A maker of spray booths needs a six-axis painting robot arm that hangs on the booth's wall, so that the floor stays free for parts and cleaning. It carries an automatic spray gun, or another tool of up to 10 kg, over panels lying or standing in front of it. It works two shifts a day in solvent mist. Painters change worn hoses often, and the booth must not stand still for it.

The wall frame exists. Its face is 400 mm square, with open space round it. It has eight M12 threads at (±160, ±123) and (±123, ±160) mm from its centre, and two 8 mm dowel holes at 146 mm down and 146 mm to each side. The gun has an M6 mounting thread and needs five 8 mm hoses: paint, return and three for air. A separate cabinet outside the booth holds the drives' electronics.

We are a machine builder. Our lathes take nothing over 300 mm across, and tooling for a part must pay for itself within a year.

| Need | Target or limit |
|---|---|
| Yearly volume | 300 |
| Works cost | €16,000 |
| Payload | 10 kg |
| Reach, from the frame's centre axis to the wrist's centre | 1.42 m |
| Sweep round the frame's centre axis | at least 300° |
| Wrist speed at full reach | at least 4 m/s |
| Repeatability | ±0.5 mm |
| Mass | at most 150 kg |
| Supply | 200 V three-phase, motors at most 5 kW in all |
| Protection | IP54; explosive atmosphere to IEC 60079 |
| Safety | ISO 10218-1; the three main axes stopped mechanically at full load, reach and speed |
| Position memory | kept without power, and through 10 minutes' service of its own supply |
| Hose change | one fitter, 30 minutes |
| Tool face | ISO 9409-1-50-4-M6 |

# The design

**What hanging on a wall does to the loads**

The first axis, J1, stands square to the wall, so it is level and has to lift the arm. The worst case is the arm stretched out sideways. The payload alone then asks 10 × 9.81 × (1.42 + 0.105) = 150 N m, with the tool face 105 mm beyond the wrist's centre. With the links I estimate 495 N m. Every kilogram at the wrist costs J1 about 14 N m, so the outer links must be light.

For speed, 4 m/s at 1.42 m is 161°/s. J2 works at a radius of only 1.26 m and needs 182°/s. I set the main axes to 200°/s.

For repeatability, 0.5 mm at 1.42 m is 1.2 arc minutes. That calls for cycloidal and strain wave reducers at the joints.

**Dividing up 1.42 m**

J2 lies 160 mm to the side of J1 and 390 mm out from the wall. The upper arm is 630 mm long; the forearm is 630 mm with a 55 mm offset at the elbow. Reach is 160 + 630 + √(630² + 55²) = 1,422 mm. Without the side offset each link would grow by about 80 mm.

| Choice | Taken | Alternative | Why it loses |
|---|---|---|---|
| Paint hoses | outside, in clips | through a hollow wrist | the bundle is 22 mm across; all three wrist axes would need a larger bore, and a hose change would mean threading it through the arm |
| Wrist motors | in the fork, with belts | behind the elbow, with nested shafts | saves J1 only 1.28 kg × 9.81 × (1.29 − 0.70) m = 7 N m, but adds long shafts and bevel gears |
| J1 motor | beside the axis, with a 4:1 gear pair | on the axis | blocks the way of the 37 × 20 mm harness |
| Moving links | cast aluminium | ductile iron | 2.6 times as heavy with the same walls |
| Explosion protection | purged arm | flameproof motors | J1 has 65 N m to spare, which 5 kg of housings at the wrist would use up |

**Six drives**

| Axis | Motor, W | Total ratio | Rated N m | Holding N m | °/s |
|---|---|---|---|---|---|
| J1 | 1500 | 147 | 560 | 495 | 200 |
| J2 | 1500 | 145.6 | 555 | 405 | 200 |
| J3 | 750 | 126 | 240 | 136 | 200 |
| J4 | 400 | 80 | 51 | 10 | 370 |
| J5 | 100 | 100 | 22 | 10 | 370 |
| J6 | 100 | 60 | 10 | by offset | 600 |

J1 gives 4.77 × 147 × 0.8 = 560 N m. J4 and J6 are limited by their reducers. The first three holding figures are estimates. Those of J4 and J5 are for 10 kg at the tool face, 98 N × 0.105 m. The payload's centre may lie about 100 mm ahead of the tool face (J5) or 100 mm off its axis (J6), but not both at once.

The reducers' own bearings carry J1 to J4 and J6. J5 has its reducer in one prong of the fork and a 40 × 62 × 12 ball bearing in the other. J6's belt drives a cross shaft on the J5 axis and a pair of mitre gears. J5's motion therefore also turns J6, and the controller has to correct for it.

The upper arm is a hollow box, 166 × 78 mm near its first window, with 7 mm walls that thicken where the stops strike. J2's peak of 1,500 N m gives 1.5 × 10⁶ / 132,000 = 11 N/mm² there, leaving out window and bevels. J1's peak bends it the weak way, with up to 1.68 × 10⁶ / 83,000 = 20 N/mm². Fatigue at the window's corners must still be worked out.

**Stopping a runaway**

J1 has a sacrificial steel dog under the turntable, which meets a lug in the base. Its blade is 13 mm thick and 34 mm wide at the root, and the lug's edge meets it 34 mm above that. S355 cut from stock over 63 mm thick yields at 325 N/mm², so the blade turns fully plastic at 13 × 34² / 4 × 325 / 34 = 36 kN. The drive's peak brings only 1,680 / 0.133 = 12.6 kN, so the blade bends only in a crash. An estimated 390 J, with drive and weight still pushing, bends it by 390 / (36 - 12.6 - 3.7) = 20 mm; it can bend 30 mm.

J2 and J3 meet polyurethane blocks. J2's runaway energy is about ½ × 51 × 3.49² = 311 J, with an estimated inertia of 51 kg m². The blocks stand on cast lugs with milled seats, so the blow goes into the seat and the screws only hold the block.

By my estimate a 20 mm block would halt J2 at 154.7°, with the turntable in the way at 155°. Folding, a 10 mm block would halt J3 at 77.6°, and the wrist meets J2's barrel at 77.9°. Flexing links might graze. So J2 meets a 39 mm wedge at 143°, and J3 a 20 mm wedge at 70.5°. J2's wedge takes 311 + 1,500 × 0.137 = 517 J in 109 cm³, where the 20 mm block would take 408 J in 56 cm³ and be squeezed by 46%. If I allow 50%, J2 halts at 143° + 19.5 / 142 rad = 150.9° and J3 at 70.5° + 9.9 / 112.5 rad = 75.5°, which leaves 4.1° and 2.4° for flexing. With the elbow bent the wrist can meet the base before J2 meets its buffer, at 138° when J3 is at -46°; only the controller's zones prevent that. The wall frame, not in the model, may be met sooner. J2 needs an earlier stop here, or zones shown to be safety-rated.

At their other ends J2 has 44 mm and J3 39 mm. The controller keeps J2 between -82° and 142°, and J3 between -70° and 85°, where the arm is straight and has its full reach.

**Keeping solvent out and cables whole**

Clean air enters at the connector panel, runs in a 6 mm tube to the wrist, and returns past all six motors to a valve in the base. At 100 l/min it leaves the valve's 7 mm bore at 43 m/s. With a flow coefficient of 0.62 that holds 0.6 × (43 / 0.62)² = 2,900 Pa, or 29 mbar. The cabinet switches on after three minutes over 20 mbar, and off below 1 mbar. A valve stuck shut would also give 20 mbar, so the outlet needs a flow switch, which the model lacks.

The harness runs through J1's hollow reducer and J4's. A slack loop of 0.49 m at J1 twists by 170 / 0.49 = 347° a metre; a coil of 0.55 m at J4 by 355°. I allow 360°, only 1% more, so the cable maker must confirm it.

A lithium cell on a small board keeps the encoders' counts. While the cell is changed, 0.47 F bridges 0.47 × 0.6 V / 0.3 mA = 940 s. Ten minutes need 0.3 F. Cell and capacitor stay live without purge air, so their circuit must be shown to be intrinsically safe, also with the lid open.

**What 300 a year allows**

Sand patterns should pay for themselves at this volume, unlike steel dies for links this large; quotes must show it. Castings get 1° of draft and 2 mm of stock on machined faces. The turntable is 346 mm across, too large for the lathes, so both its sides are milled.

| Pieces | Material | Process |
|---|---|---|
| Base, which doesn't move, so its mass costs no torque | ductile iron | sand cast, milled |
| Turntable, shoulder, upper arm, elbow, forearm tube, fork, J6 housing | aluminium A356, heat treated | sand cast, machined |
| Hood, caps, covers | aluminium A356 | sand cast, rims faced |
| Base ring and cover, lid, connector panel, motor plates | steel S235 | laser cut |
| Oval plates | aluminium 5052 | laser cut |
| Gun bracket; stop dog | steel S355 | laser cut and bent; milled |
| J1 gears | 16MnCr5 | hobbed, case hardened |
| Cable sleeve, bearing cartridges | steel C45 | turned |
| Wrist shafts | hardened shaft steel | cut, turned and milled |
| Collar; cable guard | aluminium 6061; acetal | turned |
| Tool flange; regulator strap | stainless 304 | turned; laser cut and bent |
| J2 and J3 buffers | polyurethane | sawn |
| J1 buffer, gaskets | NBR; foam under the hood | laser cut |
| Battery board | FR4 | etched |

Motors, reducers, belts, pulleys, mitre gears, bearings, seals, connectors, gun and regulator are bought.

**Building and servicing it**

The J1 reducer goes into the turntable, and both go over the cable sleeve onto the base. Shoulder, J1 motor, J2 drive and upper arm follow. Elbow with forearm tube, and wrist, are built on the bench and screwed on. The harness is pulled through as the links join, and then the covers close. Gun, regulator and hoses go on last.

Wrist belts are tensioned by sliding the motor plates; a small plate in each wrist cover opens for the tension meter. Two eyes in the base plate and a sling at J2 hoist the arm.

**Check against the brief**

| Target | Verdict |
|---|---|
| 10 kg | not shown: on estimated torques, within the offsets above, J1 keeps about 10%; its load over a painting cycle must be worked out |
| 1.42 m | met, 1,422 mm |
| 300° sweep | met by the arm, 340°; the hoses' slack round J1 has yet to be laid out |
| 4 m/s | met in short moves: 5.0 m/s by J1, 4.4 by J2; lifting at 4 m/s takes 495 × 2.81 / 0.8 = 1.7 kW from J1's 1.5 kW motor, so it can't last |
| ±0.5 mm | to be tested |
| 150 kg | met on an estimate of 130 kg; to be weighed |
| 200 V, 5 kW | met, 4.35 kW |
| IP54, IEC 60079 | IP54 to be tested; IEC 60079 missed until the outlet has its flow switch and the battery's circuit is shown to be safe, then to be tested |
| ISO 10218-1 stops | fitted on J1 to J3; links stay apart by calculation, but for wrist and base with the elbow bent; missed on J2 and J3 while their castings may yield, see below; to be crash tested; the rest of the standard is yet to be assessed |
| Position memory | 15 minutes at nominal size; not shown with the capacitor's tolerance, ageing and leakage, to be worked out |
| Hose change | to be tested; no cover is opened |
| Frame and tool face | met; the plate is 360 mm square |
| €16,000 | not costed; outside hoses, sand patterns, bought drives and two similar wrist belt drives serve it |
| 300 a year | processes chosen for it |
| Two shifts a day | not shown; life of reducers, bearings and belts to be worked out |

The stops are the weak spot. The worst runaway may yield the castings at corners and exceed the reducers' momentary ratings, so buffers are then replaced, and castings and reducers inspected. J2's 39 mm wedge brings the mean force to 517 / 0.0195 = 27 kN at 50% squeeze, more at less, against 408 / 0.0092 = 44 kN with a 20 mm block, but I haven't shown that the castings hold it. Before release, the stress at the corners of the lugs and of J3's dog must be worked out for the peak force, and the castings thickened where they would yield. The model doesn't yet have that metal. Reducers loaded past their ratings would need thicker buffers or a larger size.

The outside hoses limit J4 and J6 to half a turn each way, and they collect overspray. Both come with the quick change, and stay open until the buyer says whether they suit the work.

design.py (build123d, millimetres) builds the pieces and their assembly, and ends with product, the parts list, where each made piece names the folder of its shop programs. Its other words: bodies: what moves as one, the first standing still; joins: how the copies of a body hold; joints: a tree, each at 0 in the pose drawn; stops: copies that meet at the end of a range; couples: gears, screws, belts and cables; cables: drawn only; order: each copy with the way it comes from, and how far; show: about six seconds of the product at work; stands: false if it is held, hung or bolted down; mounted: what a wall, door or bench holds; yearly: how many are made in a year; spec: the ratings, loads, sizes and flows of such a product; drives: what moves each axis; tools: tool points with their payload. Part 1 of 5:

FILE: design.py
"""Wall-mounted six-axis painting robot: 10 kg at 1.42 m, with an automatic air spray gun."""

import math
from functools import cache
from typing import NamedTuple

from build123d import *


X, Y, Z = Vector(1, 0, 0), Vector(0, 1, 0), Vector(0, 0, 1)
LOW = (Align.CENTER, Align.CENTER, Align.MIN)

# ---------------------------------------------------------------- Shop standards
DRAFT = 1
STOCK = 2  # on the machined faces of castings
LEAD_IN = 0.5
FIT = 0.04  # a pilot is so much under its seat
PRESS = 0.01  # on a bearing's seats, M7 and k5
GASKET, GASKET_GAP = 1, 0.8
PITCH = {3: 0.5, 4: 0.7, 5: 0.8, 6: 1, 8: 1.25, 10: 1.5, 12: 1.75, 32: 1.5}
TAP_DRILL = {3: 2.5, 4: 3.3, 5: 4.2, 6: 5, 8: 6.8, 10: 8.5, 32: 30.5}
CLEARANCE = {3: 3.4, 4: 4.5, 5: 5.5, 6: 6.6, 8: 9, 10: 11, 12: 13.5}
COUNTERBORE = {3: 6.5, 4: 8, 5: 10, 6: 11, 8: 15, 10: 18, 12: 20}
CAP_HEAD = {3: (5.5, 2.5), 4: (7, 3), 5: (8.5, 4), 6: (10, 5), 8: (13, 6), 10: (16, 8), 12: (18, 10)}  # across, key
BUTTON_HEAD = {4: (7.6, 2.5), 5: (9.5, 3), 6: (10.5, 4)}
WASHER = {5: (5.3, 10, 1), 8: (8.4, 16, 1.6), 10: (10.5, 20, 2)}  # ISO 7089: bore, across, thick
DRILL_POINT, COUNTERSINK = 140, 6.72
PLUG_M, PLUG_LENGTH, PLUG_RING, PLUG_SEAT = 8, 10, (8.2, 12, 1), (14, 1.5)  # a grease plug is a cap screw on a copper ring, in a spot face
MARK_WIDTH, MARK_DEPTH = 5, 2  # each axis has a pair of zero marks; a 5 mm gauge key enters both at zero


class Holes(NamedTuple):
    """Like holes: their mouths, the way out of the metal, and "drill", "tap", "ream", "sink" (flat floor) or "seat" (bored, with a lead-in)."""
    at: list
    out: Vector
    d: float
    depth: float
    kind: str = "drill"
    fine: float = 0  # a thread's pitch, if it isn't the coarse one

    @property
    def drilled(self):
        return self.depth + {"tap": 1.5 * PITCH.get(self.d, 0) + 0.3, "ream": 1}.get(self.kind, 0)

    @property
    def drill_d(self):
        if self.kind == "tap":
            return self.d - self.fine if self.fine else TAP_DRILL[self.d]
        return self.d - 0.2 * (self.kind == "ream")


class Screws(NamedTuple):
    """Like screws: where their heads bear, the way they come out, and how much they clamp before the thread."""
    at: list
    out: Vector
    m: int
    length: int
    grip: float
    standard: str = "ISO4762"
    recess: tuple = ()  # for the head: high, and across if it is not the standard counterbore
    washer: bool = False  # it lies under the head, and is part of the grip

    def clear(self):
        return Holes(self.at, self.out, CLEARANCE[self.m], self.grip + 0.6)

    def sink(self):
        height, d, *_ = *self.recess, WASHER[self.m][1] + 0.5 if self.washer else COUNTERBORE[self.m]
        return Holes([p + self.out * height for p in self.at], self.out, d, height + (WASHER[self.m][2] if self.washer else 0), "sink")

    def thread(self, through=None):
        depth = through + 2.2 * PITCH[self.m] if through else self.length - self.grip + 1.6 * PITCH[self.m]
        return Holes([p - self.out * self.grip for p in self.at], self.out, self.m, round(depth, 1), "tap")


class Slot(NamedTuple):
    """A milled slot: the centre of its round end, the way out of the metal, and the way in which it runs out."""
    at: Vector
    out: Vector
    along: Vector
    length: float
    depth: float = MARK_DEPTH
    width: float = MARK_WIDTH


class Key(NamedTuple):
    """Parallel key DIN 6885 A."""
    side: float
    length: float
    in_shaft: float
    in_hub: float


LARGE_KEY, SMALL_KEY = Key(5, 14, 3, 2.3), Key(3, 10, 1.8, 1.4)  # 8 mm servo shafts, and pulleys and gears for them, take the 3 mm key


def polar(r, angle):
    return r * math.cos(math.radians(angle)), r * math.sin(math.radians(angle))


def ring(count, circle, first=0, about=(0, 0)):
    return [(about[0] + u, about[1] + v) for u, v in (polar(circle / 2, first + 360 * k / count) for k in range(count))]


def corners(u, v, about=(0, 0)):
    return [(about[0] + a * u, about[1] + b * v) for a, b in ((1, 1), (-1, 1), (-1, -1), (1, -1))]


def on_x(x, spots):
    return [Vector(x, y, z) for y, z in spots]


def on_y(y, spots):
    return [Vector(x, y, z) for x, z in spots]


def on_z(z, spots):
    return [Vector(x, y, z) for x, y in spots]


def seat(mouth, out, d, depth, kind="seat"):
    return Holes([Vector(mouth)], out, d, depth, kind)


def spot_faces(holes, depth=PLUG_SEAT[1] + 1):
    return Holes([p + holes.out * depth for p in holes.at], holes.out, PLUG_SEAT[0], depth, "sink")


def radial_slot(centre, out, angle, r0, r1, *size):
    """In a face that is square to z, or to x; the angle counts from x, or from y."""
    along = Vector(0, *polar(1, angle)) if out.X else Vector(*polar(1, angle))
    return Slot(Vector(centre) + along * r0, out, along, r1 - r0, *size)


def moved(holes, place):
    """The same holes or screws, seen from another frame."""
    turn = Location((0, 0, 0), place.orientation)
    return holes._replace(at=[(place * Pos(p)).position for p in holes.at], out=(turn * Pos(holes.out)).position)


def upright(x, y, z, angle):
    """A place on a face that stands along z: its own z leaves the face at that angle from x, and its own y is z."""
    return Plane((x, y, z), x_dir=Vector(*polar(1, angle + 90)), z_dir=Vector(*polar(1, angle))).location


def face_slot(face, ends, top, floor, width):
    """The way of a cutter along an upright face, between two places on the face's own x."""
    first, last = ((face * Pos(x, top - face.position.Z, width / 2)).position for x in ends)
    return Slot(first, Z * math.copysign(1, top - floor), (last - first).normalized(), (last - first).length, abs(top - floor), width)


def stepped(start, *steps, bore=False):
    """A turned line of (radius, z) through steps of (diameter, end), with a lead-in on every outer corner."""
    way, line, z = (1 if bore else -1), [], start
    for k, (d, end) in enumerate(steps):
        r = d / 2
        first, last = (not 0 <= j < len(steps) or way * (steps[j][0] - d) > 2 * LEAD_IN for j in (k - 1, k + 1))
        line += [(r + way * LEAD_IN, z), (r, z + LEAD_IN)] if first else [(r, z)]
        line += [(r, end - LEAD_IN), (r + way * LEAD_IN, end)] if last else [(r, end)]
        z = end
    return line


# ---------------------------------------------------------------- Axes and pose
MOUNT_HEIGHT = 744.6
J2_AT = (390, -160)  # from the wall, and from J1
UPPER_ARM, ELBOW_OFFSET, FOREARM = 630, 55, 630
POSE = {"J1": 0, "J2": -16, "J3": -46, "J4": 8, "J5": 85, "J6": 0}
# J3 folds until the wrist is 8 degrees off J2's barrel, and opens until the arm is straight.
# The controller's zones keep wrist and gun off hood, base and arm; with the hoses on, J4 and J6 stay within half a turn each way
TRAVEL = {"J1": (-170, 170), "J2": (-82, 142), "J3": (-70, 85), "J4": (-195, 195), "J5": (-135, 135), "J6": (-360, 360)}

BASE = Plane((0, 0, MOUNT_HEIGHT), x_dir=-Z, z_dir=-X).location  # z along J1
SHOULDER = Plane((0, 0, MOUNT_HEIGHT), x_dir=-X, z_dir=Y).location  # x along J1, z along J2
ARM = SHOULDER * Pos(*J2_AT) * Rot(0, 0, -POSE["J2"])
ELBOW = ARM * Pos(UPPER_ARM, 0) * Rot(0, 0, POSE["J3"] - 90)  # x along the forearm, z along J3
FORE = ELBOW * Pos(0, ELBOW_OFFSET) * Rot(POSE["J4"], 0, 0)
WRIST = FORE * Pos(FOREARM, 0)
HAND = WRIST * Rot(0, 0, POSE["J5"])  # x along J6, z along J5
ALONG_X = Plane.YZ.location  # lays a piece's own z along a link's x
FLIP = Rot(180, 0, 0)


# ---------------------------------------------------------------- Servo motors and reducers
class Motor(NamedTuple):
    """AC servo with brake and absolute encoder. Its face is z = 0, its shaft points to +z, its sockets to +x."""
    watts: int
    flange: float
    plate: float
    circle: float
    m: int
    pilot: float
    lengths: tuple  # stator, brake, encoder
    shaft: tuple  # across, long
    socket: float
    grams: tuple  # stator, rotor, brake, encoder
    rating: str

    @property
    def in_grease(self):
        """It carries a gear on an end screw, and is sealed by an O ring."""
        return self.shaft[0] == GEAR_SHAFT

    @property
    def sockets(self):
        """Power and encoder socket, on their outer faces."""
        stator, brake, encoder = self.lengths
        rear = stator + brake + encoder / 2 if self.socket > 2 else stator + brake * 0.4
        return [Vector(self.flange / 2 + self.socket, 0, -z) for z in (stator * 0.7, rear)]

    def spots(self, about=(0, 0)):
        return ring(2 if self.flange == 40 else 4, self.circle, 45, about)


GEAR_SHAFT, SHAFT_SHOULDER, MOTOR_PILOT = 16, 18, 3
MOTOR_1500 = Motor(1500, 100, 10, 115, 8, 95, (118, 33, 30), (16, 34), 12, (3400, 1100, 900, 200), "4.77 N m 5000 rpm")
MOTOR_750 = Motor(750, 80, 8, 90, 5, 70, (78, 30, 21), (16, 34), 10, (1650, 550, 580, 120), "2.39 N m 6000 rpm")
MOTOR_400 = Motor(400, 60, 7, 70, 4, 50, (68, 32, 18), (14, 30), 8, (800, 280, 340, 80), "1.27 N m 6000 rpm")
MOTOR_100 = Motor(100, 40, 5, 46, 4, 30, (52, 32, 17), (8, 25), 1, (320, 90, 180, 50), "0.32 N m 6500 rpm")


class Reducer(NamedTuple):
    """Its flange bears on z = 0, with the screw heads toward +z. Sizes are (across, long)."""
    name: str
    ratio: float
    pilot: tuple
    flange: tuple
    nose: tuple
    output: tuple  # across, inner end, face
    bore: float
    case_screws: tuple  # count, circle, thread
    output_screws: tuple  # count, circle, thread, tapped depth
    grams: tuple  # case, output, input
    first_screw: float = 0.5  # of the case, in pitches from x

    def case_spots(self, about=(0, 0)):
        return ring(*self.case_screws[:2], 360 * self.first_screw / self.case_screws[0], about)

    def output_spots(self, about=(0, 0)):
        return ring(*self.output_screws[:2], 180 / self.output_screws[0], about)


J1_GEAR = Reducer("hollow cycloidal reducer 100C, 980 N m", 36.75, (210, 14), (250, 24), (210, 22), (165, -8, 52), 70, (14, 233, 10), (10, 123, 10, 20), (9300, 9200, 1000), 0)
J2_GEAR = Reducer("cycloidal reducer 60N, 600 N m", 145.6, (151, 18), (183, 18), (151, 24), (120, -18, 50), 28, (16, 167, 8), (12, 92, 10, 20), (4300, 4400, 200))
J3_GEAR = Reducer("cycloidal reducer 25N, 245 N m", 126, (110, 16), (133, 16), (110, 22), (94, -16, 46), 28, (16, 122, 5), (8, 72, 8, 16), (1600, 2050, 150))
J4_GEAR = Reducer("hollow strain wave reducer size 25, 51 N m", 50, (60, 14), (110, 14), (110, 0), (85, 2, 33), 38, (12, 100, 4), (8, 72, 4, 10), (850, 900, 330))
J5_GEAR = Reducer("strain wave reducer size 20, 33 N m", 50, (72, 6), (90, 6), (90, 0), (56, 2, -22), 14, (8, 82, 3), (8, 30, 5, 10), (400, 420, 30))
J6_GEAR = Reducer("strain wave reducer size 14, 10 N m", 80, (38, 3), (73, 7), (56, 16), (31, 3, 27), 14, (6, 65, 4), (6, 23, 4, 9), (370, 135, 15))
J6_SEAMS, SEAM = (12, 18), 0.4  # between the rings of its nose: their levels, and their depth
ORING_CORD, ORING_GROOVE = 2, (2.7, 1.6)

# ---------------------------------------------------------------- Base
PLATE, PLATE_CORNER, PLATE_T, BASE_PARTING = 360, 35, 14, 10
DRUM_R, DRUM_INNER, DRUM_TOP = 151, 142, 148
DRUM_SEAM = (14, 3)  # the rib along its underside: wide, high
BOX_FACE, BOX_HALF, BOX_TOP, BOX_ROOM, BOX_FLOOR = -230, 64, 142, (50, 18, 132), -152
DECK, DECK_SEAT, CELLAR_R, COVER_SEAT, COVER_T = (36, 51), 48, 138, 6, 2
CABLE_WINDOW = (-108, 30, 58)  # from the box to under the deck
DECK_HOLES = Holes(on_z(DECK[1], ring(4, 240, 45)), Z, 6.6, DECK[1] - DECK[0] + 0.6)  # vents, which also take the fixture's screws
HARNESS_Z, SADDLE_AT, SADDLE = 19, -85, (37, 20, 12, 2.5)  # the harness's clamp under the deck: wide, high, long, thick
SLACK_LOOP = (48, 16)  # the harness's loop under the deck: radius and level
FRAME_T, J1_FRAME, J4_FRAME, WRIST_BUNDLE = 12, (30, 100, 44), (26, 62, 26), 16.6  # split frames that grip the harness: wide, long, screws from the middle
SADDLE_SCREWS = Screws(on_z(DECK[0] - 3, [(SADDLE_AT, 27), (SADDLE_AT, -27)]), -Z, 4, 10, 3)
BOLT_PAIR, DOWEL_AT = (160, 123), 146
WALL_BOLTS = Screws(on_z(PLATE_T - 1, corners(*BOLT_PAIR) + corners(*BOLT_PAIR[::-1])), Z, 12, 35, PLATE_T - 1, recess=(2, 24))
WALL_DOWELS = Holes(on_z(PLATE_T, [(DOWEL_AT, DOWEL_AT), (DOWEL_AT, -DOWEL_AT)]), Z, 8, PLATE_T + 1.5, "ream")
# The arm is hoisted by two swivel eyes in the plate's upper corners and a sling round the upper arm at J2
EYE_HOLES = Holes(on_z(PLATE_T, [(-DOWEL_AT, DOWEL_AT), (-DOWEL_AT, -DOWEL_AT)]), Z, 10, PLATE_T + 3.3, "tap")
RING_R, RING_T, RING_GAP = (151.5, 162.5), 2, BOX_HALF + 2
RING_ANGLES = (7, 36, 72, 108, 144)  # in each half of the ring
RING_SCREWS = Screws(on_z(PLATE_T + RING_T, [polar(sum(RING_R) / 2, side * a) for side in (1, -1) for a in RING_ANGLES]), Z, 4, 8, RING_T, "ISO7380")
COVER_FACE = COVER_SEAT - GASKET_GAP - COVER_T
COVER_SCREWS = Screws(on_z(COVER_FACE, ring(24, 289, 30)), -Z, 4, 8, COVER_T + GASKET_GAP, "ISO7380")
LID_SEAT, LID_T, LID_HALF, LID_ARC, LID_LAND = 144, 4, 61, 175, (10, 8)  # the box's lid gives the way to the cell; its arc clears the turntable; lands over and under its window
LID_SCREWS = Screws(on_z(LID_SEAT + GASKET_GAP + LID_T, corners(17, 56, (-190, 0))), Z, 4, 12, LID_T + GASKET_GAP, "ISO7380")
PORT_M, PORT_PITCH, PORT_DEPTH = 10, 1, 7  # of all fittings for air and paint
LID_PORTS, LID_DEVICE = [(-208, 0), (-191, 30)], (15, 22)  # purge exhaust valve and pressure switch
PURGE_AT, PURGE_D, PURGE_INLET = (0, 27), 6, (12, 16)  # on the panel; the tube; the union's length inside and outside
BOX_MIDDLE, PANEL, PANEL_T = 78, (124, 132), 4
PANEL_FACE = BOX_FACE - GASKET_GAP - PANEL_T
PANEL_SCREWS = Screws(on_x(PANEL_FACE, corners(56, 54, (0, BOX_MIDDLE))), -X, 5, 12, PANEL_T + GASKET_GAP, "ISO7380")
SOCKET_AT, SOCKET_FLANGE, SOCKET_CUTOUT, SOCKET_HOLES = [(25, 86), (-25, 86)], (43, 93, 4), (35, 60), (16, 41.5)  # size 10B
SOCKET_BODY, PLUG_HEIGHT, PLUG_GLAND, SUPPLY_D = (43, 73, 24), 44, (32, 24), 22
CONDUIT_FITTING = (34, 28)  # on each plug's gland: across, long
LATCH_PINS, LATCH_PIN_HEAD = ((17, 16), (18, 30)), (8, 1.5)  # a lever turns on the first pin, and hooks over the second
# Coding pins stand in two of the socket's four corners, and in the other two of its plug. On the wrong socket, or half a turn round, pin meets pin
SOCKET_FLOOR, CODE_SPOTS, CODE_PIN, CODE_THREAD = 10, corners(12.5, 25), (5, 11), (3, 5)
CODES = ((0, 1), (0, 3))  # the corners of the power socket, and of the signal socket
SWITCH_SOCKET_AT, SWITCH_M, SWITCH_LEAD = (-30, 28), 12, 5  # the pressure switch's own connector, M12 x 1, IEC 61076-2-101
SWITCH_SOCKET, SWITCH_PLUG = (9, 10), (15, 42)  # the socket's thread inside and outside; the plug across and long
SOCKET_SCREWS = Screws(on_x(PANEL_FACE - SOCKET_FLANGE[2], [p for at in SOCKET_AT for p in corners(*SOCKET_HOLES, at)]), -X, 4, 8, SOCKET_FLANGE[2])
BOARD, BOARD_T, BOARD_SEAT, BOARD_Z, BOARD_HOLES = (86, 52), 1.6, -160, 102, (38, 21)
BOARD_SCREWS = Screws(on_x(BOARD_SEAT - BOARD_T, corners(*BOARD_HOLES, (0, BOARD_Z))), -X, 3, 8, BOARD_T)
BOARD_CORNER, OUTLETS = 2, [(x, -15) for x in range(-25, 26, 10)]  # one for each encoder
CELL_AT = (-26, 14)
CELL_PEGS = [(CELL_AT[0] + u, CELL_AT[1] + v) for u, v in ((2.75, 6), (49.23, -6))]  # of the AA cell's holder
EARTH_TAG, EARTH_AT = 1, (38, 62)
EARTH_SCREW = Screws(on_x(BOARD_SEAT - EARTH_TAG, [EARTH_AT]), -X, 5, 8, EARTH_TAG)
BOSS_FACES = Holes([p - X * (2 * STOCK - s.grip) for s in (BOARD_SCREWS, EARTH_SCREW) for p in s.at], -X, 14, 2 * STOCK, "sink")
# J1's stop: at 170.7 degrees the rubber on a steel dog meets a lug in the drum. The dog's blade yields at 36 kN (4.8 kN m) and can bend 30 mm. A runaway with 10 kg at
# full reach and speed (390 J, and the drive still at its peak) bends it 16 to 20 mm; it spares the castings, and is then replaced
STOP_LUG = (129, (17, 21), 110, 135)  # its tip, its widths there and at the wall, its foot and top
DOG_FOOT, DOG_T, DOG_CORNER = (105.5, 139.5, 64), 20, 3  # the foot's radii and half width
DOG_INNER, DOG_BLADE, DOG_ROOT_R = 126.5, ((34, 0), (20, 32), (20, 52)), 6  # the blade's width and height at root, neck and tip
STOP_BUFFER = (12, 2.5, 4)  # thick, its cheeks, its top
V_RING = (6.5, 8)  # high, and wide as fitted
J1_CARRIER_SCREWS = Screws(on_z(DECK[0] + 1, J1_GEAR.output_spots()), -Z, 10, 25, DECK_SEAT - DECK[0] - 1, recess=(2,))
SLEEVE_D, SLEEVE_BORE, SLEEVE_FLANGE, SLEEVE_TOP = 50, 44, (80, 3), 162
SLEEVE_BUSH = (40, 40, 52, 2)  # one in each end keeps the harness off the steel: bore, length, flange across and thick
SLEEVE = (stepped(0, (SLEEVE_FLANGE[0] - FIT, SLEEVE_FLANGE[1]), (SLEEVE_D, SLEEVE_TOP - DECK_SEAT + SLEEVE_FLANGE[1])),
          stepped(0, (SLEEVE_BORE, SLEEVE_TOP - DECK_SEAT + SLEEVE_FLANGE[1]), bore=True))
BASE_SEATS = {"carrier": seat((0, 0, DECK[1]), Z, J1_GEAR.output[0], DECK[1] - DECK_SEAT),
              "sleeve": seat((0, 0, DECK_SEAT), Z, *SLEEVE_FLANGE),
              "way": seat((0, 0, DECK_SEAT - SLEEVE_FLANGE[1]), Z, 60, 11, "sink"),
              "seal": seat((0, 0, DRUM_TOP), Z, 293, V_RING[1] - 2, "sink"),
              "cover": seat((0, 0, 0), -Z, 302, COVER_SEAT, "sink")}
BASE_MARK = radial_slot((0, 0, DRUM_TOP), Z, 0, 146, 156)

# ---------------------------------------------------------------- J1 and turntable but for the rim
J1_FLANGE = DECK_SEAT + J1_GEAR.output[2]
DISC_R, TABLE_TOP, TABLE_PARTING, TABLE_FLOOR, TABLE_WELL = 173, 178, 172, (143, 160), 122
TABLE_NECK = (138.5, 143, 150)  # radius, from, to: the V ring's seat
TABLE_SKIRT = (126, 138)  # radius, top: it is milled, to pass the stop's lug and to take the dog's blade
TABLE_OUTSIDE = [(TABLE_SKIRT[0] + STOCK, J1_FLANGE - STOCK), (TABLE_SKIRT[0] + STOCK + 1, TABLE_SKIRT[1] - 3, 3), (TABLE_NECK[0] - 0.2, TABLE_NECK[1], 3), (*TABLE_NECK[::2], 1),
                 (149.5, TABLE_NECK[2]), (150, 160, 4), (DISC_R - 0.2, 169), (DISC_R, TABLE_PARTING), (DISC_R - 0.2, TABLE_TOP + STOCK)]
MODULE, PINION_TEETH, WHEEL_TEETH, BACKLASH = 1.5, 22, 88, 0.08
J1_MOTOR_AT, J1_MOTOR_FACE, MOTOR_POCKET = (-MODULE * (PINION_TEETH + WHEEL_TEETH) / 2, 0), 158, (106, 10)
WHEEL_Z, WHEEL_WIDTH, WHEEL_BORE, PINION_WIDTH, CENTRE_GEAR_FLANGE = 124, 15, 66, 17, (92, 10)
WHEEL = (stepped(0, (MODULE * (WHEEL_TEETH + 2), WHEEL_WIDTH)), stepped(0, (WHEEL_BORE, WHEEL_WIDTH), bore=True))
PINION = (stepped(0, (MODULE * (PINION_TEETH + 2), PINION_WIDTH)), stepped(0, (GEAR_SHAFT, PINION_WIDTH), bore=True))
WHEEL_SCREWS = Screws(on_z(10, ring(6, 80)), Z, 5, 16, 10, recess=(5,))
WHEEL_BEARING, WHEEL_BEARING_Z = (60, 74, 7), 141  # 6712, the centre gear's second bearing, which runs in the gears' grease
CENTRE_GEAR_NECK, TABLE_BOSS_R, TABLE_CEILING = 64, 45, TABLE_FLOOR[0] - 1
END_WASHER = (6.6, 22, 2)
DOG_SEAT, DOG_SINK = J1_FLANGE - J1_GEAR.flange[1], 10
J1_CASE_SCREWS = Screws(on_z(DOG_SEAT, J1_GEAR.case_spots()[2:-1]), -Z, 10, 40, J1_GEAR.flange[1])
DOG_SCREWS = Screws(on_z(DOG_SEAT - DOG_T + DOG_SINK, [J1_GEAR.case_spots()[k] for k in (-1, 0, 1)]), -Z, 10, 50, J1_GEAR.flange[1] + DOG_T - DOG_SINK, recess=(DOG_SINK,))
DOG_AT, DOG_TIP = (DOG_INNER + DOG_FOOT[1]) / 2, DOG_SEAT + DOG_BLADE[-1][1]
BUFFER_SCREW = Screws([Vector(DOG_AT, 0, DOG_TIP + STOP_BUFFER[2])], Z, 5, 12, STOP_BUFFER[2], "ISO7380")
J1_MOTOR_SCREWS = Screws(on_z(J1_MOTOR_FACE + MOTOR_1500.plate, MOTOR_1500.spots(J1_MOTOR_AT)), Z, 8, 22, MOTOR_1500.plate)
LIP_SEAL, SEAL_Z = (SLEEVE_D, 62, 7), 151
J1_PORTS = Holes(on_z(TABLE_FLOOR[1] - PLUG_SEAT[1], [(35, 45), (35, -45)]), Z, PLUG_M, 19, "tap")  # reached with the hood off
J1_FRAME_Z, FRAME_BOSS = 172, 14
J1_FRAME_SCREWS = Screws(on_z(J1_FRAME_Z + FRAME_T, ring(2, 2 * J1_FRAME[2], 90)), Z, 4, 20, FRAME_T)
TABLE_MARK = radial_slot((0, 0, TABLE_NECK[2]), -Z, 0, 147.5, 154)
DOWEL_CIRCLE, DOWEL_ANGLE = 300, 30
TABLE_DOWELS = ring(2, DOWEL_CIRCLE, DOWEL_ANGLE)
DOWEL, DOWEL_LENGTH, DOWEL_HOLE = 8, 18, 10
TABLE_SEATS = {"case": seat((0, 0, J1_FLANGE), -Z, J1_GEAR.pilot[0], TABLE_CEILING - J1_FLANGE),
               "bearing": seat((0, 0, TABLE_CEILING), -Z, WHEEL_BEARING[1] - PRESS, WHEEL_BEARING[2]),
               "motor": seat((*J1_MOTOR_AT, J1_MOTOR_FACE), Z, MOTOR_1500.pilot, MOTOR_PILOT + 0.5),
               "pinion": seat((*J1_MOTOR_AT, J1_MOTOR_FACE - MOTOR_PILOT), Z, 40, 14, "sink"),
               "seal": seat((0, 0, TABLE_FLOOR[1]), Z, LIP_SEAL[1], TABLE_FLOOR[1] - SEAL_Z),
               "sleeve": seat((0, 0, SEAL_Z), Z, SLEEVE_D + 4, 10, "sink")}

# ---------------------------------------------------------------- Shoulder, hood and J2 cap
DISC_FACE, SHOULDER_WALL, SHOULDER_SIDES = 196, 8, (-108, 67)
HOOD_SEAT, HOOD_END, HOOD_WALL, HOOD_REAR = 298, -58, 6, 146
ROOF_AT, ROOF_SLOPE, ROOF_BEVEL, REAR_BEVEL = 417, 0.5, 27, ((358, 118), (326, 145))  # the roof crosses J1 at ROOF_AT
REAR_CORNERS = (((116, -108), (145, -52)), ((145, 46), (123, 68)))
SHOULDER_SIDE = [(190, HOOD_REAR), (190, -124), (250, -150, 50), (322, -226), J2_AT, (ROOF_AT + ROOF_SLOPE * 126, -126), (ROOF_AT - ROOF_SLOPE * HOOD_END, HOOD_END),
                 (HOOD_SEAT + 4, HOOD_END, 3), (HOOD_SEAT + 4, HOOD_REAR)]
SHOULDER_ROOM = [(160, HOOD_REAR - SHOULDER_WALL), (160, -114), (196, -114), (254, -141, 30), (322, -208), J2_AT, (405, -68), (288, -68), (288, -47), (320, -47), (320, HOOD_REAR - SHOULDER_WALL)]
STEP_WALL, STEP_PAD = 24, [(215, 365, -130, -33), (255, 340, -95, -52)]  # the side walls thicken inward round the step to the hood's seat: the pad's foot and top
BARREL_R, BARREL_END, BARREL_ROOM, CAP_SEAT, CAP_OPENING = 98, 78, 89, -112, 77
TAIL_WINDOW = (280, 335, -122, -84)  # it leaves 10 mm of the cap's seat
MARK_PAD = (4, 18, (-5, 22))  # high, from, between angles
PAD_FACE, NEAR_PAD, FAR_PAD = 118, [(190, 48), (190, -60), (241, -60, 4), (247, -38, 20), (273, -20, 6), (285, -20, 4), (293, -8, 4), (293, 48, 4)], [(190, 55), (190, -50), (292, -50, 6), (292, 55, 6)]
POCKET_AT, POCKET_D, POCKET_DEPTH, POCKET_BLEND = (245, 8), 66, 26, 8
GLAND_M, GLAND_BORE, GLAND_THREAD, GLAND_HEIGHT, CONDUIT_D = 32, 26, 10, 26, 30  # M32 x 1.5
SHOULDER_GLAND = Holes(on_z(PAD_FACE, [POCKET_AT]), Z, GLAND_M, 14, "tap")
DISC_SCREWS = Screws(on_x(192.5, [polar(143, side + a) for side in (90, -90) for a in (-31, 0, 31)]), X, 10, 30, 192.5 - TABLE_TOP, recess=(4,), washer=True)
DISC_DOWEL = Holes(on_x(TABLE_TOP, [(-u, -v) for u, v in TABLE_DOWELS[:1]]), -X, DOWEL, DOWEL_HOLE, "ream")
DISC_SLOT = radial_slot((TABLE_TOP, 0, 0), -X, DOWEL_ANGLE, DOWEL_CIRCLE / 2 - 1, DOWEL_CIRCLE / 2 + 1, DOWEL_HOLE, DOWEL)  # the second dowel only clocks the shoulder
EAR_R, EAR_T, HOOD_EARS, HOOD_BOSS = 9, 8, [(153, 0), (95, 76), (-30, 76)], (118, -78)
HOOD_FOAM, HOOD_GAP = 1.5, WASHER[5][2]  # the hood stands on a washer at each screw, so that its foam gasket is squeezed alike all round
HOOD_RIM = HOOD_SEAT + HOOD_GAP
HOOD_SCREWS = Screws(on_x(HOOD_RIM + EAR_T, HOOD_EARS + [HOOD_BOSS]), X, 5, 18, EAR_T + HOOD_GAP)
CAP_SECTIONS = [(CAP_SEAT - GASKET_GAP + STOCK, 96, (254, -77), 15), (-132, 95.4, (254, -77), 14.4), (-178, 67, (284, -104), 11)]  # level, radius, tail, its radius
CAP_WAIST, CAP_WALL = 170, 5
J2_CAP_SCREWS = Screws(on_z(CAP_SEAT - 14, [(J2_AT[0] + u, J2_AT[1] + v) for u, v in (polar(86, a) for a in (62, -28, -120))] + [CAP_SECTIONS[0][2]]), -Z, 6, 22, 14, recess=(45, 14))
J2_MOTOR_FACE, J2_WALL, J2_FLANGE = 14, 30, 50
J2_MOTOR_SCREWS = Screws(on_z(J2_MOTOR_FACE - MOTOR_1500.plate, MOTOR_1500.spots(J2_AT)), -Z, 8, 22, MOTOR_1500.plate)
J2_CASE_SCREWS = Screws(on_z(J2_FLANGE + J2_GEAR.flange[1], J2_GEAR.case_spots(J2_AT)), Z, 8, 35, J2_GEAR.flange[1])
J2_PORT = Holes(on_z(J2_MOTOR_FACE, [(J2_AT[0] + 62, J2_AT[1])]), -Z, PLUG_M, 19, "tap")
SHOULDER_SEATS = {"motor pad": seat((*J2_AT, J2_MOTOR_FACE - 3), -Z, 146, 3, "sink"),
                  "motor": seat((*J2_AT, J2_MOTOR_FACE), -Z, MOTOR_1500.pilot, MOTOR_PILOT + 0.5),
                  "shaft": seat((*J2_AT, J2_WALL + 1), Z, 44, 15, "sink"),
                  "flange": seat((*J2_AT, BARREL_END), Z, J2_GEAR.flange[0] + 1, BARREL_END - J2_FLANGE, "sink"),
                  "case": seat((*J2_AT, J2_FLANGE), Z, J2_GEAR.pilot[0], J2_GEAR.pilot[1] + 1)}
SHOULDER_MARK = radial_slot((*J2_AT, BARREL_END), Z, -90, 90, 102)
INPUT_GEAR_LENGTH = 50

# ---------------------------------------------------------------- Upper arm
ARM_ROWS = [(0, -94, 94, 82, 158), (90, -103, 72, 82, 160), (195, -110, 56, 86, 164), (300, -109, 48, 91, 168),
            (405, -101, 52, 97, 171), (510, -89, 61, 103, 173), (UPPER_ARM, -71, 71, 107, 174)]  # along, low and high edge, inner and outer face
ARM_PARTING, ARM_WALL, ARM_BEVEL = 130, 7, (16, 18)
ARM_TROUGH = (48, 4)  # along the middle of the outer face: wide, deep
ARM_HUBS = [(0, BARREL_R, 80, 163, 80, 118), (UPPER_ARM, 75, 104, 177, 50, 152)]  # at, radius, inner and outer face, radius and floor of the well
ARM_WINDOWS = [((165, -26), (90, 56)), ((490, -16), (90, 56))]
J3_MOTOR_FACE, J3_WALL, J3_FLANGE = 44, 58, 76
J2_OUTPUT, J3_OUTPUT = J2_FLANGE + J2_GEAR.output[2], J3_FLANGE + J3_GEAR.output[2]
J2_OUTPUT_SCREWS = Screws(on_z(119, J2_GEAR.output_spots()), Z, 10, 35, 119 - J2_OUTPUT, recess=(0,), washer=True)
J3_OUTPUT_SCREWS = Screws(on_z(140, J3_GEAR.output_spots((UPPER_ARM, 0))), Z, 8, 30, 140 - J3_OUTPUT, recess=(13,), washer=True)
ARM_PORTS = [Holes(on_z(floor - PLUG_SEAT[1], [(x, 0)]), Z, PLUG_M, floor - face + 2, "tap") for (x, *_, floor), face in zip(ARM_HUBS, (J2_OUTPUT, J3_OUTPUT))]
ARM_SEATS = [(seat((x, 0, inner), -Z, gear.nose[0] + 5, face - 3 - inner, "sink"), seat((x, 0, face - 3), -Z, gear.output[0], 3))
             for (x, _, inner, *_), gear, face in zip(ARM_HUBS, (J2_GEAR, J3_GEAR), (J2_OUTPUT, J3_OUTPUT))]
J3_MARK_AT = 36  # on the elbow's pad
ARM_MARKS = [radial_slot((0, 0, ARM_HUBS[0][2]), -Z, -90, 88, 102), radial_slot((UPPER_ARM, 0, ARM_HUBS[1][2]), -Z, J3_MARK_AT - 90, 66, 79)]
CLIP_BORE, CLIP_WIDTH, CLIP_FOOT = 23, 15, 3  # a clip's screw is one width ahead of its eye
ARM_CLIPS, ARM_CLIP_SEAT = [Vector(250, 14, 165), Vector(380, 14, 169.5)], (38, 20, 4)  # under their eyes; a seat's length, width and corner
ARM_CLIP_SCREWS = [Screws([p + Vector(CLIP_WIDTH, 0, CLIP_FOOT)], Z, 5, 8, CLIP_FOOT, "ISO7380") for p in ARM_CLIPS]
CONDUIT_BORE, CONDUIT_PAD = CONDUIT_D + 0.4, (36, 18, 4)  # a clip behind each window holds the conduit off its edges
CONDUIT_CLIPS = [Pos(210, -27, 112) * Rot(0, 0, 180), Pos(445, -17, 120)]
CONDUIT_SCREWS = [Screws([(place * Pos(CLIP_WIDTH, 0, CLIP_FOOT)).position], Z, 5, 12, CLIP_FOOT, "ISO7380") for place in CONDUIT_CLIPS]
ARM_EARTH = Vector(315, -2, 167)
ARM_EARTH_SCREW = EARTH_SCREW._replace(at=[ARM_EARTH + Z * 2 * EARTH_TAG], out=Z, grip=2 * EARTH_TAG)

# ---------------------------------------------------------------- Elbow, its covers and J4
ELBOW_REAR, ELBOW_NOSE, ELBOW_TOP, ELBOW_WALL, ELBOW_ROOF = -82, 154, 176, 7, 9
ELBOW_SECTION = [(-8, 56), (3, 68), (115, 68), (126, 58), (165, 58), (ELBOW_TOP + STOCK, 44)]  # height, half width
ELBOW_CONE = [(61.5, ELBOW_NOSE + STOCK), (84, 119), (136, 93)]  # radius about J4, along it
J3_BARREL_R, J3_BARREL_END, J3_ROOM, J3_CAP_SEAT, J3_OPENING = 76, 102, 67, -72, 60
J3_CAP = [(77, J3_CAP_SEAT - GASKET_GAP + STOCK), (76.1, -122), (61, -146)]
J3_CAP_SCREWS = Screws(on_z(J3_CAP_SEAT - 36, ring(4, 134, 45)), -Z, 5, 45, 36, recess=(39, 13))
J3_MOTOR_SCREWS = Screws(on_z(J3_MOTOR_FACE - MOTOR_750.plate, MOTOR_750.spots()), -Z, 5, 18, MOTOR_750.plate)
J3_CASE_SCREWS = Screws(on_z(J3_FLANGE + J3_GEAR.flange[1], J3_GEAR.case_spots()), Z, 5, 25, J3_GEAR.flange[1])
J3_PORT = Holes(on_z(J3_MOTOR_FACE, [(0, -48)]), -Z, PLUG_M, 17, "tap")
ELBOW_GLAND_AT, ELBOW_GLAND_FACE = (-44, 91), 70
ELBOW_GLAND = Holes(on_z(ELBOW_GLAND_FACE, [ELBOW_GLAND_AT]), Z, GLAND_M, 14, "tap")
REAR_COVER, REAR_WALL, REAR_COVER_BEVEL = 24, 5, 7
REAR_ENDS = (ELBOW_REAR - GASKET_GAP + STOCK, ELBOW_REAR - REAR_COVER)  # as cast
REAR_SCREWS = Screws(on_x(ELBOW_REAR - 14, [(y, side * z) for y, z in ((3, 46), (103, 58), (166, 26)) for side in (1, -1)]), -X, 5, 22, 14, recess=(11,))
J4_FLANGE, J4_WALL = 126, 112
J4_OUTPUT = J4_FLANGE + J4_GEAR.output[2]
J4_AT, J4_MOTOR_AT, J4_PLATE_SEAT, J4_PADS, MOTOR_PLATE_T = (ELBOW_OFFSET, 0), (126.9, 0), 66, (99, 156, 28), 5
J4_PAD_CUT = (J4_MOTOR_AT[0] - 37, J4_MOTOR_AT[0] + 32, 50, 25)  # from, to, half width, corner
J4_MOTOR_FACE, J4_PLATE = J4_PLATE_SEAT - MOTOR_PLATE_T, (60, 92)
J4_CASE_SCREWS = Screws(on_x(J4_FLANGE + J4_GEAR.flange[1], J4_GEAR.case_spots(J4_AT)), X, 4, 22, J4_GEAR.flange[1])
J4_MOTOR_SCREWS = Screws(on_x(J4_MOTOR_FACE - MOTOR_400.plate, MOTOR_400.spots(J4_MOTOR_AT)), -X, 4, 12, MOTOR_400.plate)
J4_PLATE_HOLES, BELT_TAKE_UP = (18, 37), 3
J4_PLATE_SCREWS = Screws(on_x(J4_MOTOR_FACE, corners(*J4_PLATE_HOLES, J4_MOTOR_AT)), -X, 5, 12, MOTOR_PLATE_T)
ELBOW_FRAME_AT = (40, 65)  # its lugs' rear face, and its height
ELBOW_FRAME_SCREWS = Screws(on_x(ELBOW_FRAME_AT[0] - FRAME_T, ring(2, 2 * J4_FRAME[2], 90, (ELBOW_FRAME_AT[1], 0))), -X, 4, 20, FRAME_T)
J4_MARKS_AT = (36, -36)  # a pair on each side
ELBOW_MARK = radial_slot((0, 0, J3_BARREL_END), Z, J3_MARK_AT, 65, 85)
NOSE_MARKS = [radial_slot((ELBOW_NOSE, *J4_AT), X, angle, 53, 68) for angle in J4_MARKS_AT]
TOP_SCREWS = Screws(on_y(ELBOW_TOP + 6, [(-48, -36), (78, -36), (78, -12)]), Y, 6, 14, 6)  # spare fixings for paint gear, on spacers
ELBOW_SEATS = {"motor pad": seat((0, 0, J3_MOTOR_FACE - 3), -Z, 110, 3, "sink"),
               "motor": seat((0, 0, J3_MOTOR_FACE), -Z, MOTOR_750.pilot, MOTOR_PILOT + 0.5),
               "shaft": seat((0, 0, J3_WALL + 1), Z, 40, 13, "sink"),
               "flange": seat((0, 0, J3_BARREL_END), Z, J3_GEAR.flange[0] + 1, J3_BARREL_END - J3_FLANGE, "sink"),
               "case": seat((0, 0, J3_FLANGE), Z, J3_GEAR.pilot[0], J3_GEAR.pilot[1] + 1),
               "J4 case": seat((ELBOW_NOSE, *J4_AT), X, J4_GEAR.flange[0], ELBOW_NOSE - J4_FLANGE),
               "J4 way": seat((J4_FLANGE, *J4_AT), X, 64, J4_FLANGE - J4_WALL + 1, "sink")}


# ---------------------------------------------------------------- Stops of J2 and J3 (ISO 10218-1, 5.12.2)
class Buffer(NamedTuple):
    """A block of cast polyurethane, 95 Shore A, on two sunk screws; it is replaced after a crash. Its seat is z = 0, and its face may slope along x."""
    length: float
    width: float
    thick: float
    screws: Screws
    slope: float = 0


STOPS = {"J2": (-85, 143), "J3": (-70.5, 87)}  # where the upper arm meets the buffers
J2_SQUARE, J3_SQUARE = (151, 20), [(-75.5, 10), (92, 30)]  # where the arm, squeezing a wedge, would stand square to its seat, and how far off the seat
J2_BUFFER_SCREWS = Screws(on_z(5, ring(2, 30)), Z, 6, 16, 5, "ISO7380", recess=(60, 12))
J3_BUFFER_SCREWS = Screws(on_z(2.5, ring(2, 20)), Z, 4, 10, 2.5, "ISO7380", recess=(45, 9))
J2_BUFFER_BAR, J3_BUFFER_WIDTH = (70, 40), 28
J2_REAR_BUFFER, J2_FRONT_BUFFER = Buffer(*J2_BUFFER_BAR, 44.1, J2_BUFFER_SCREWS, 13), Buffer(*J2_BUFFER_BAR, 39, J2_BUFFER_SCREWS, -8)
J3_FOLD_BUFFER, J3_STRETCH_BUFFER = Buffer(55, J3_BUFFER_WIDTH, 19.8, J3_BUFFER_SCREWS, 5), Buffer(40, J3_BUFFER_WIDTH, 39.1, J3_BUFFER_SCREWS, -5)

# J2: the upper arm's flanks meet buffers on two lugs beside the shoulder's gland
J2_STOP_Z, J2_LUG_TOP, J2_SEAT_CUTTER = 123, 145, 20
J2_REAR_LUG, J2_REAR_AT = (274, HOOD_SEAT + 3, -32, 55), 6  # it is faced with the hood's seat
J2_REAR_NOTCH = 15  # its radius: the way to a shoulder screw
J2_FRONT_LUG = [(250, -86, J2_LUG_TOP), (262, -44, 110)]  # its wall and its foot, which leave the way to a shoulder screw free: end, back and top
J2_STRIKE = (135, -106.8, 86)  # on the arm's lower flank: along, across, and the way into it
DISC_RELIEF = (84, 30)  # the front seat's cut runs on through the disc's rim, and gives the arm room for the buffer's stroke: floor, width
ARM_FLANKS = [[(0, -78), (180, -92), (235, -106), (0, -106)], [(0, 73), (215, 39), (260, 47), (0, 95)]]  # the walls thicken inward where the buffers meet them
ARM_WINDOW_RIM = ((0, 200, -110, 90), 146)  # and so does the outer wall, round the first window: its outline and level
J2_REAR_SEAT = upright(HOOD_SEAT, J2_REAR_AT, J2_STOP_Z, 0)
J2_FRONT_SEAT = Pos(*J2_AT) * Rot(0, 0, -J2_SQUARE[0]) * upright(*J2_STRIKE[:2], J2_STOP_Z, J2_STRIKE[2]) * Pos(0, 0, -J2_SQUARE[1])
J2_SEAT_CUTS = [face_slot(J2_FRONT_SEAT * Pos(0, 0, off), (48, -50), J2_LUG_TOP, DISC_RELIEF[0], J2_SEAT_CUTTER) for off in (DISC_RELIEF[1] - J2_SEAT_CUTTER, 0)]

# J3: a dog on the upper arm's inner face runs between buffers on two lugs of the elbow's barrel
J3_STOP_Z, J3_STOP_R, J3_SEAT_CUTTER = 85, 85, 12  # the buffers' middle level, and their inner ends
J3_LUG_FOOT, J3_LUG_TOP = J3_STOP_Z - J3_BUFFER_WIDTH / 2, J3_STOP_Z + J3_BUFFER_WIDTH / 2
J3_ENDS = [(J3_FOLD_BUFFER, 218, 1), (J3_STRETCH_BUFFER, 197, -1)]  # each buffer, the angle of the dog's flank about J3, and the way that this faces
J3_LUGS = [(24, [(50, 40)]), (24, [(64, 100, 6), (28, 68)])]  # thick at the tip, and the back's way into the barrel
J3_DOG_ROOT = ((495, 600, -95, -5), 122)  # the wall thickens inward under the dog: its outline and level
J3_DOG_FLANKS = [Pos(UPPER_ARM, 0) * Rot(0, 0, angle) * upright(J3_STOP_R + buffer.length / 2, 0, J3_STOP_Z, 90 * side) for buffer, angle, side in J3_ENDS]
J3_SEATS = [Rot(0, 0, 90 - square) * Pos(-UPPER_ARM, 0) * flank * Pos(0, 0, off) * Rot(0, 180, 0) for (square, off), flank in zip(J3_SQUARE, J3_DOG_FLANKS)]
J3_DOG_CUTS = [face_slot(flank, (-buffer.length / 2 - 4, buffer.length / 2 + 4), J3_LUG_FOOT, J3_LUG_TOP + 1, J3_SEAT_CUTTER) for flank, (buffer, *_) in zip(J3_DOG_FLANKS, J3_ENDS)]
J3_SEAT_CUTS = [face_slot(place, (-side * buffer.length / 2, side * (buffer.length / 2 + 10)), J3_BARREL_END, J3_LUG_FOOT - 2, J3_SEAT_CUTTER) for place, (buffer, _, side) in zip(J3_SEATS, J3_ENDS)]
J2_BUFFER_THREADS = [moved(J2_BUFFER_SCREWS.thread(), place) for place in (J2_REAR_SEAT, J2_FRONT_SEAT)]
J3_BUFFER_THREADS = [moved(J3_BUFFER_SCREWS.thread(), place) for place in J3_SEATS]
GLAND_PAD_END, REAR_FACE_END = (J2_REAR_LUG[0] - 1, J2_REAR_LUG[2] - 1), J3_LUG_FOOT - 1  # these faces are cut up to the lugs

# ---------------------------------------------------------------- Paint regulator
REGULATOR_AT, REGULATOR_D, REGULATOR_T, REGULATOR_FACE, STRAP_T, STRAP_FOOT = (18, 233), 70, 28, -22, 3, 26
STRAP_WIDTH, STRAP_HOLE = 62, 24
REGULATOR_SCREWS = Screws(on_z(REGULATOR_FACE - STRAP_T, corners(24, 14, REGULATOR_AT)), -Z, 4, 8, STRAP_T)
STRAP_SCREWS = Screws(on_y(ELBOW_TOP + STRAP_T, [(REGULATOR_AT[0] + u, -37) for u in (-13, 13)]), Y, 6, 10, STRAP_T)
HOSE_D = 8

# ---------------------------------------------------------------- Collar and forearm tube, along their own z from J3
FLANGE_D, TUBE_D, TUBE_BORE, SPIGOT, TUBE_CIRCLE = 120, 94, 80, (88, 3), 108
SPIGOT_D = SPIGOT[0] - 0.1
COLLAR_ENDS, TUBE_END, TUBE_FLANGES = (ELBOW_NOSE + 2, 172), 425, (11, 8)
GUARD_D, GUARD_BORE, GUARD_FLANGE, GUARD_START = 27, 23, (44, 2), 72
COLLAR = (stepped(COLLAR_ENDS[0], (FLANGE_D, COLLAR_ENDS[1]), (SPIGOT_D, COLLAR_ENDS[1] + SPIGOT[1] - 0.5)),
          stepped(COLLAR_ENDS[0], (J4_GEAR.output[0], J4_OUTPUT), (GUARD_FLANGE[0], J4_OUTPUT + GUARD_FLANGE[1]), (32, COLLAR_ENDS[1] + SPIGOT[1] - 0.5), bore=True))
GUARD = (stepped(GUARD_START, (GUARD_D, J4_OUTPUT), (GUARD_FLANGE[0] - 0.2, J4_OUTPUT + GUARD_FLANGE[1])), stepped(GUARD_START, (GUARD_BORE, J4_OUTPUT + GUARD_FLANGE[1]), bore=True))
COLLAR_SCREWS = Screws(on_z(J4_OUTPUT + 9, J4_GEAR.output_spots()), Z, 4, 16, 9, recess=(7,))
TUBE_SPOTS = ring(12, TUBE_CIRCLE)
TUBE_REAR_SCREWS = Screws(on_z(COLLAR_ENDS[1] + TUBE_FLANGES[0], TUBE_SPOTS), Z, 5, 20, TUBE_FLANGES[0])
TUBE_FRONT_SCREWS = Screws(on_z(TUBE_END - TUBE_FLANGES[1], TUBE_SPOTS), -Z, 5, 16, TUBE_FLANGES[1])
TUBE_DOWEL, TUBE_DOWEL_AT, TUBE_DOWEL_SUNK = (4, 10), polar(TUBE_CIRCLE / 2, 15), 6  # one at each end clocks the wrist to the collar
COLLAR_DOWEL = Holes(on_z(COLLAR_ENDS[1], [TUBE_DOWEL_AT]), Z, TUBE_DOWEL[0], TUBE_DOWEL_SUNK, "ream")
TUBE_DOWELS = [Holes(on_z(z, [TUBE_DOWEL_AT]), out, TUBE_DOWEL[0], thick + 1.5, "ream") for z, out, thick in zip((COLLAR_ENDS[1], TUBE_END), (-Z, Z), TUBE_FLANGES)]
COLLAR_MARKS = [radial_slot((0, 0, COLLAR_ENDS[0]), -Z, angle, 54, 65) for angle in J4_MARKS_AT]
TUBE = (stepped(COLLAR_ENDS[1], (FLANGE_D, COLLAR_ENDS[1] + TUBE_FLANGES[0]), (TUBE_D, TUBE_END - TUBE_FLANGES[1]), (FLANGE_D, TUBE_END), (SPIGOT_D, TUBE_END + SPIGOT[1] - 0.5)),
        stepped(COLLAR_ENDS[1], (SPIGOT[0], COLLAR_ENDS[1] + SPIGOT[1]), (TUBE_BORE, TUBE_END + SPIGOT[1] - 0.5), bore=True))
SLACK_COIL = (29, 2, 0.3)  # the harness's coil in the tube: radius, turns, and the share of its length in which it opens
CLIP_AT, CLIP_FLAT = 301, 1
CLIP_SEAT = (CLIP_AT - CLIP_WIDTH / 2 - 1, CLIP_AT + CLIP_WIDTH * 1.5 + 1)
CLIP_SCREW = Screws([Vector(-TUBE_D / 2 + CLIP_FLAT - CLIP_FOOT, 0, CLIP_AT + CLIP_WIDTH)], -X, 5, 8, CLIP_FOOT, "ISO7380")
SPARE_SEAT, SPARE_ANGLE = 20, 50  # a second flat: its length, and its place round the tube
SPARE_PLUG = Screws([Vector(TUBE_D / 2 - CLIP_FLAT, 0, CLIP_AT)], X, 5, 5, 0, "ISO4026")  # closes the flat's thread

# ---------------------------------------------------------------- Wrist fork and covers, about the wrist centre
FORK_REAR, FORK_FLANGE, FORK_HALF, FORK_R, FORK_SIDE, FORK_CONE = TUBE_END - FOREARM, 10, 47, 55, 54, -160
FORK_GAP = [(-86, 42), (-98, 30)]  # its floor: along, half width
MOTOR_BAY, FORK_ROOM, FORK_BORE = (-157, -113, 42), (-186, 36), 76
PLUG_WINDOW = (-183, -155, -34, 1)  # under each cover, for a hand to the motors' plugs
FORK_FRAME_X = FORK_REAR + SPIGOT[1]
FORK_FRAME_SCREWS = Screws(on_x(FORK_FRAME_X - FRAME_T, ring(2, 2 * J4_FRAME[2])), -X, 4, 20, FRAME_T)
FORK_MARK = Slot(Vector(0, -FORK_R, FORK_GAP[0][1] + MARK_DEPTH), -Y, -Z, 6, 10)
WRIST_MOTOR_AT, WRIST_MOTOR_FACE, WRIST_PLATE, WRIST_PLATE_HOLES = (-135, 20.5), 44, (68, 40), (28, 11)
PLATE_POCKET = (WRIST_PLATE[0] + 4, WRIST_PLATE[1] + 2.5, 4)  # long, wide, corner
SIDES = {"J5": FLIP, "J6": Location()}  # the two belt drives are alike, half a turn apart
WRIST_MOTOR_SCREWS = Screws(on_z(WRIST_MOTOR_FACE - MOTOR_100.plate, MOTOR_100.spots(WRIST_MOTOR_AT)), -Z, 4, 10, MOTOR_100.plate)
WRIST_PLATE_SCREWS = Screws(on_z(WRIST_MOTOR_FACE + MOTOR_PLATE_T, corners(*WRIST_PLATE_HOLES, WRIST_MOTOR_AT)), Z, 3, 10, MOTOR_PLATE_T)
COVER_START, COVER_LAND, COVER_TOP, COVER_WALL, COVER_RIM = -194, 74, 80, 3.5, 5
COVER_RAISED, COVER_FLANK, COVER_SLOPE = (41, 27), 9, (-131, 0.33)  # radius and half width at the foot; where the slope starts, its fall
WRIST_COVER_SCREWS = Screws(on_z(FORK_SIDE + 3.5, [(-187, 39), (-187, -39), (-85, 40), (-85, -40), (49.5, 0)]), Z, 4, 10, 3.5, recess=(18, 7.5))
OVAL_AT, OVAL, OVAL_T, OVAL_SEAT, SIGHT_HOLE = (-57, 0), (46, 26), 2.5, COVER_TOP - 1, 9
OVAL_SCREWS = Screws(on_z(OVAL_SEAT + GASKET_GAP + OVAL_T, ring(2, 20, 0, OVAL_AT)), Z, 3, 8, GASKET_GAP + OVAL_T, "ISO10642")
J5_FLANGE = 6 - FORK_SIDE
J5_OUTPUT = J5_FLANGE - J5_GEAR.output[2]
J5_CASE_SCREWS = Screws(on_z(-FORK_SIDE, J5_GEAR.case_spots()), -Z, 3, 12, J5_GEAR.flange[1])
BIG_BEARING, SMALL_BEARING = (40, 62, 12), (8, 19, 6)  # 6908 and 698, with contact seals; the big one closes the purged room, and is drawn by a puller that grips between its balls
BIG_BEARING_AT, KEEPER = FORK_SIDE - BIG_BEARING[2] - 0.3, (4.3, 12, 1)  # three washers keep it in its prong, with end play
KEEPER_SCREWS = Screws(on_z(FORK_SIDE + KEEPER[2], ring(3, 71, 60)), Z, 4, 6, KEEPER[2], "ISO7380")
FORK_SEATS = {"tube": seat((FORK_REAR, 0, 0), -X, *SPIGOT),
              "flange": seat((0, 0, -FORK_SIDE), -Z, J5_GEAR.flange[0], J5_GEAR.flange[1]),
              "case": seat((0, 0, J5_FLANGE), -Z, J5_GEAR.pilot[0] + 2, 7, "sink"),
              "bearing": seat((0, 0, FORK_SIDE), Z, BIG_BEARING[1] - PRESS, BIG_BEARING[2] + 1)}


# ---------------------------------------------------------------- Belt drives
class Pulley(NamedTuple):
    """Catalogue HTD pulley with keyway: hub, flange and teeth, in this order along z from 0."""
    # The two pulleys of a belt have their flanges on opposite sides. A tooth gap is drawn as a round slot
    teeth: int
    pitch: int
    bore: float
    hub: tuple
    width: float
    m: int  # set screw, which bears on the key
    key: Key
    grams: int

    @property
    def radius(self):
        return round(self.teeth * self.pitch / (2 * math.pi) - BELTS[self.pitch][3], 2)

    @property
    def middle(self):
        return self.hub[1] + PULLEY_FLANGE + self.width / 2

    @property
    def lines(self):
        top = self.hub[1] + PULLEY_FLANGE + self.width
        return stepped(0, self.hub, (2 * math.ceil(self.radius + 2), top - self.width), (2 * self.radius, top)), stepped(0, (self.bore, top), bore=True)

    @property
    def set_screw(self):
        return Holes([Vector(self.hub[0] / 2, 0, self.hub[1] / 2)], X, self.m, (self.hub[0] - self.bore) / 2 - 1, "sink")

    @property
    def key_at(self):
        return (self.hub[1] + self.key.length - self.key.side) / 2


BELTS = {3: (9, 2, 1.2, 0.38, 1.2), 5: (9, 3, 2.1, 0.57, 1.7)}  # width, groove width and depth, pitch line over the tips, back
PULLEY_FLANGE, WRIST_BELT_Z, J4_BELT_X, SET_SCREW_LENGTH = 1.5, 62.5, 84, 5
J4_MOTOR_PULLEY, J4_PULLEY = Pulley(20, 5, 14, (28, 8), 11, 4, LARGE_KEY, 28), Pulley(32, 5, J4_GEAR.bore, (50, 9), 11, 4, SMALL_KEY, 46)
PULLEY_24, PULLEY_32, PULLEY_48 = (Pulley(teeth, 3, 8, (20, 6), 10, 3, SMALL_KEY, grams) for teeth, grams in ((24, 14), (32, 23), (48, 50)))
# Where a pulley's hub ends: from its motor's face, from J4's flange, and from the wrist's centre.
J4_MOTOR_HUB, WRIST_MOTOR_HUB = J4_BELT_X - J4_MOTOR_FACE - J4_MOTOR_PULLEY.middle, WRIST_BELT_Z - WRIST_MOTOR_FACE - PULLEY_24.middle
J4_HUB, WRIST_HUB = J4_BELT_X - J4_FLANGE + J4_PULLEY.middle, WRIST_BELT_Z + PULLEY_24.middle
GEAR_KEY_AT = SHAFT_SHOULDER + 1 + LARGE_KEY.length / 2
MOTOR_KEYS = {1500: (LARGE_KEY, GEAR_KEY_AT), 750: (LARGE_KEY, GEAR_KEY_AT), 400: (LARGE_KEY, J4_MOTOR_HUB + J4_MOTOR_PULLEY.key_at), 100: (SMALL_KEY, WRIST_MOTOR_HUB + PULLEY_24.key_at)}

# ---------------------------------------------------------------- J6 housing and what it holds inside
HAND_SIDE, HAND_R, HAND_FRONT, HAND_REAR, HAND_ROOM = 40, 50, (65, 42), (-66, 36), (24, -17, 20, 34)
HAND_CHAMBER = (29, 34, 50)  # cored out behind J6's reducer: radius, from, to; it leaves 5.5 mm or more to every seat
MITRE_MODULE, MITRE_TEETH, MITRE_BACK, MITRE_FACE, MITRE_HUB = 1.25, 20, 22.5, 6, 20
MITRE_SHIM = (8, 14, 0.5)  # DIN 988, picked to set the mesh
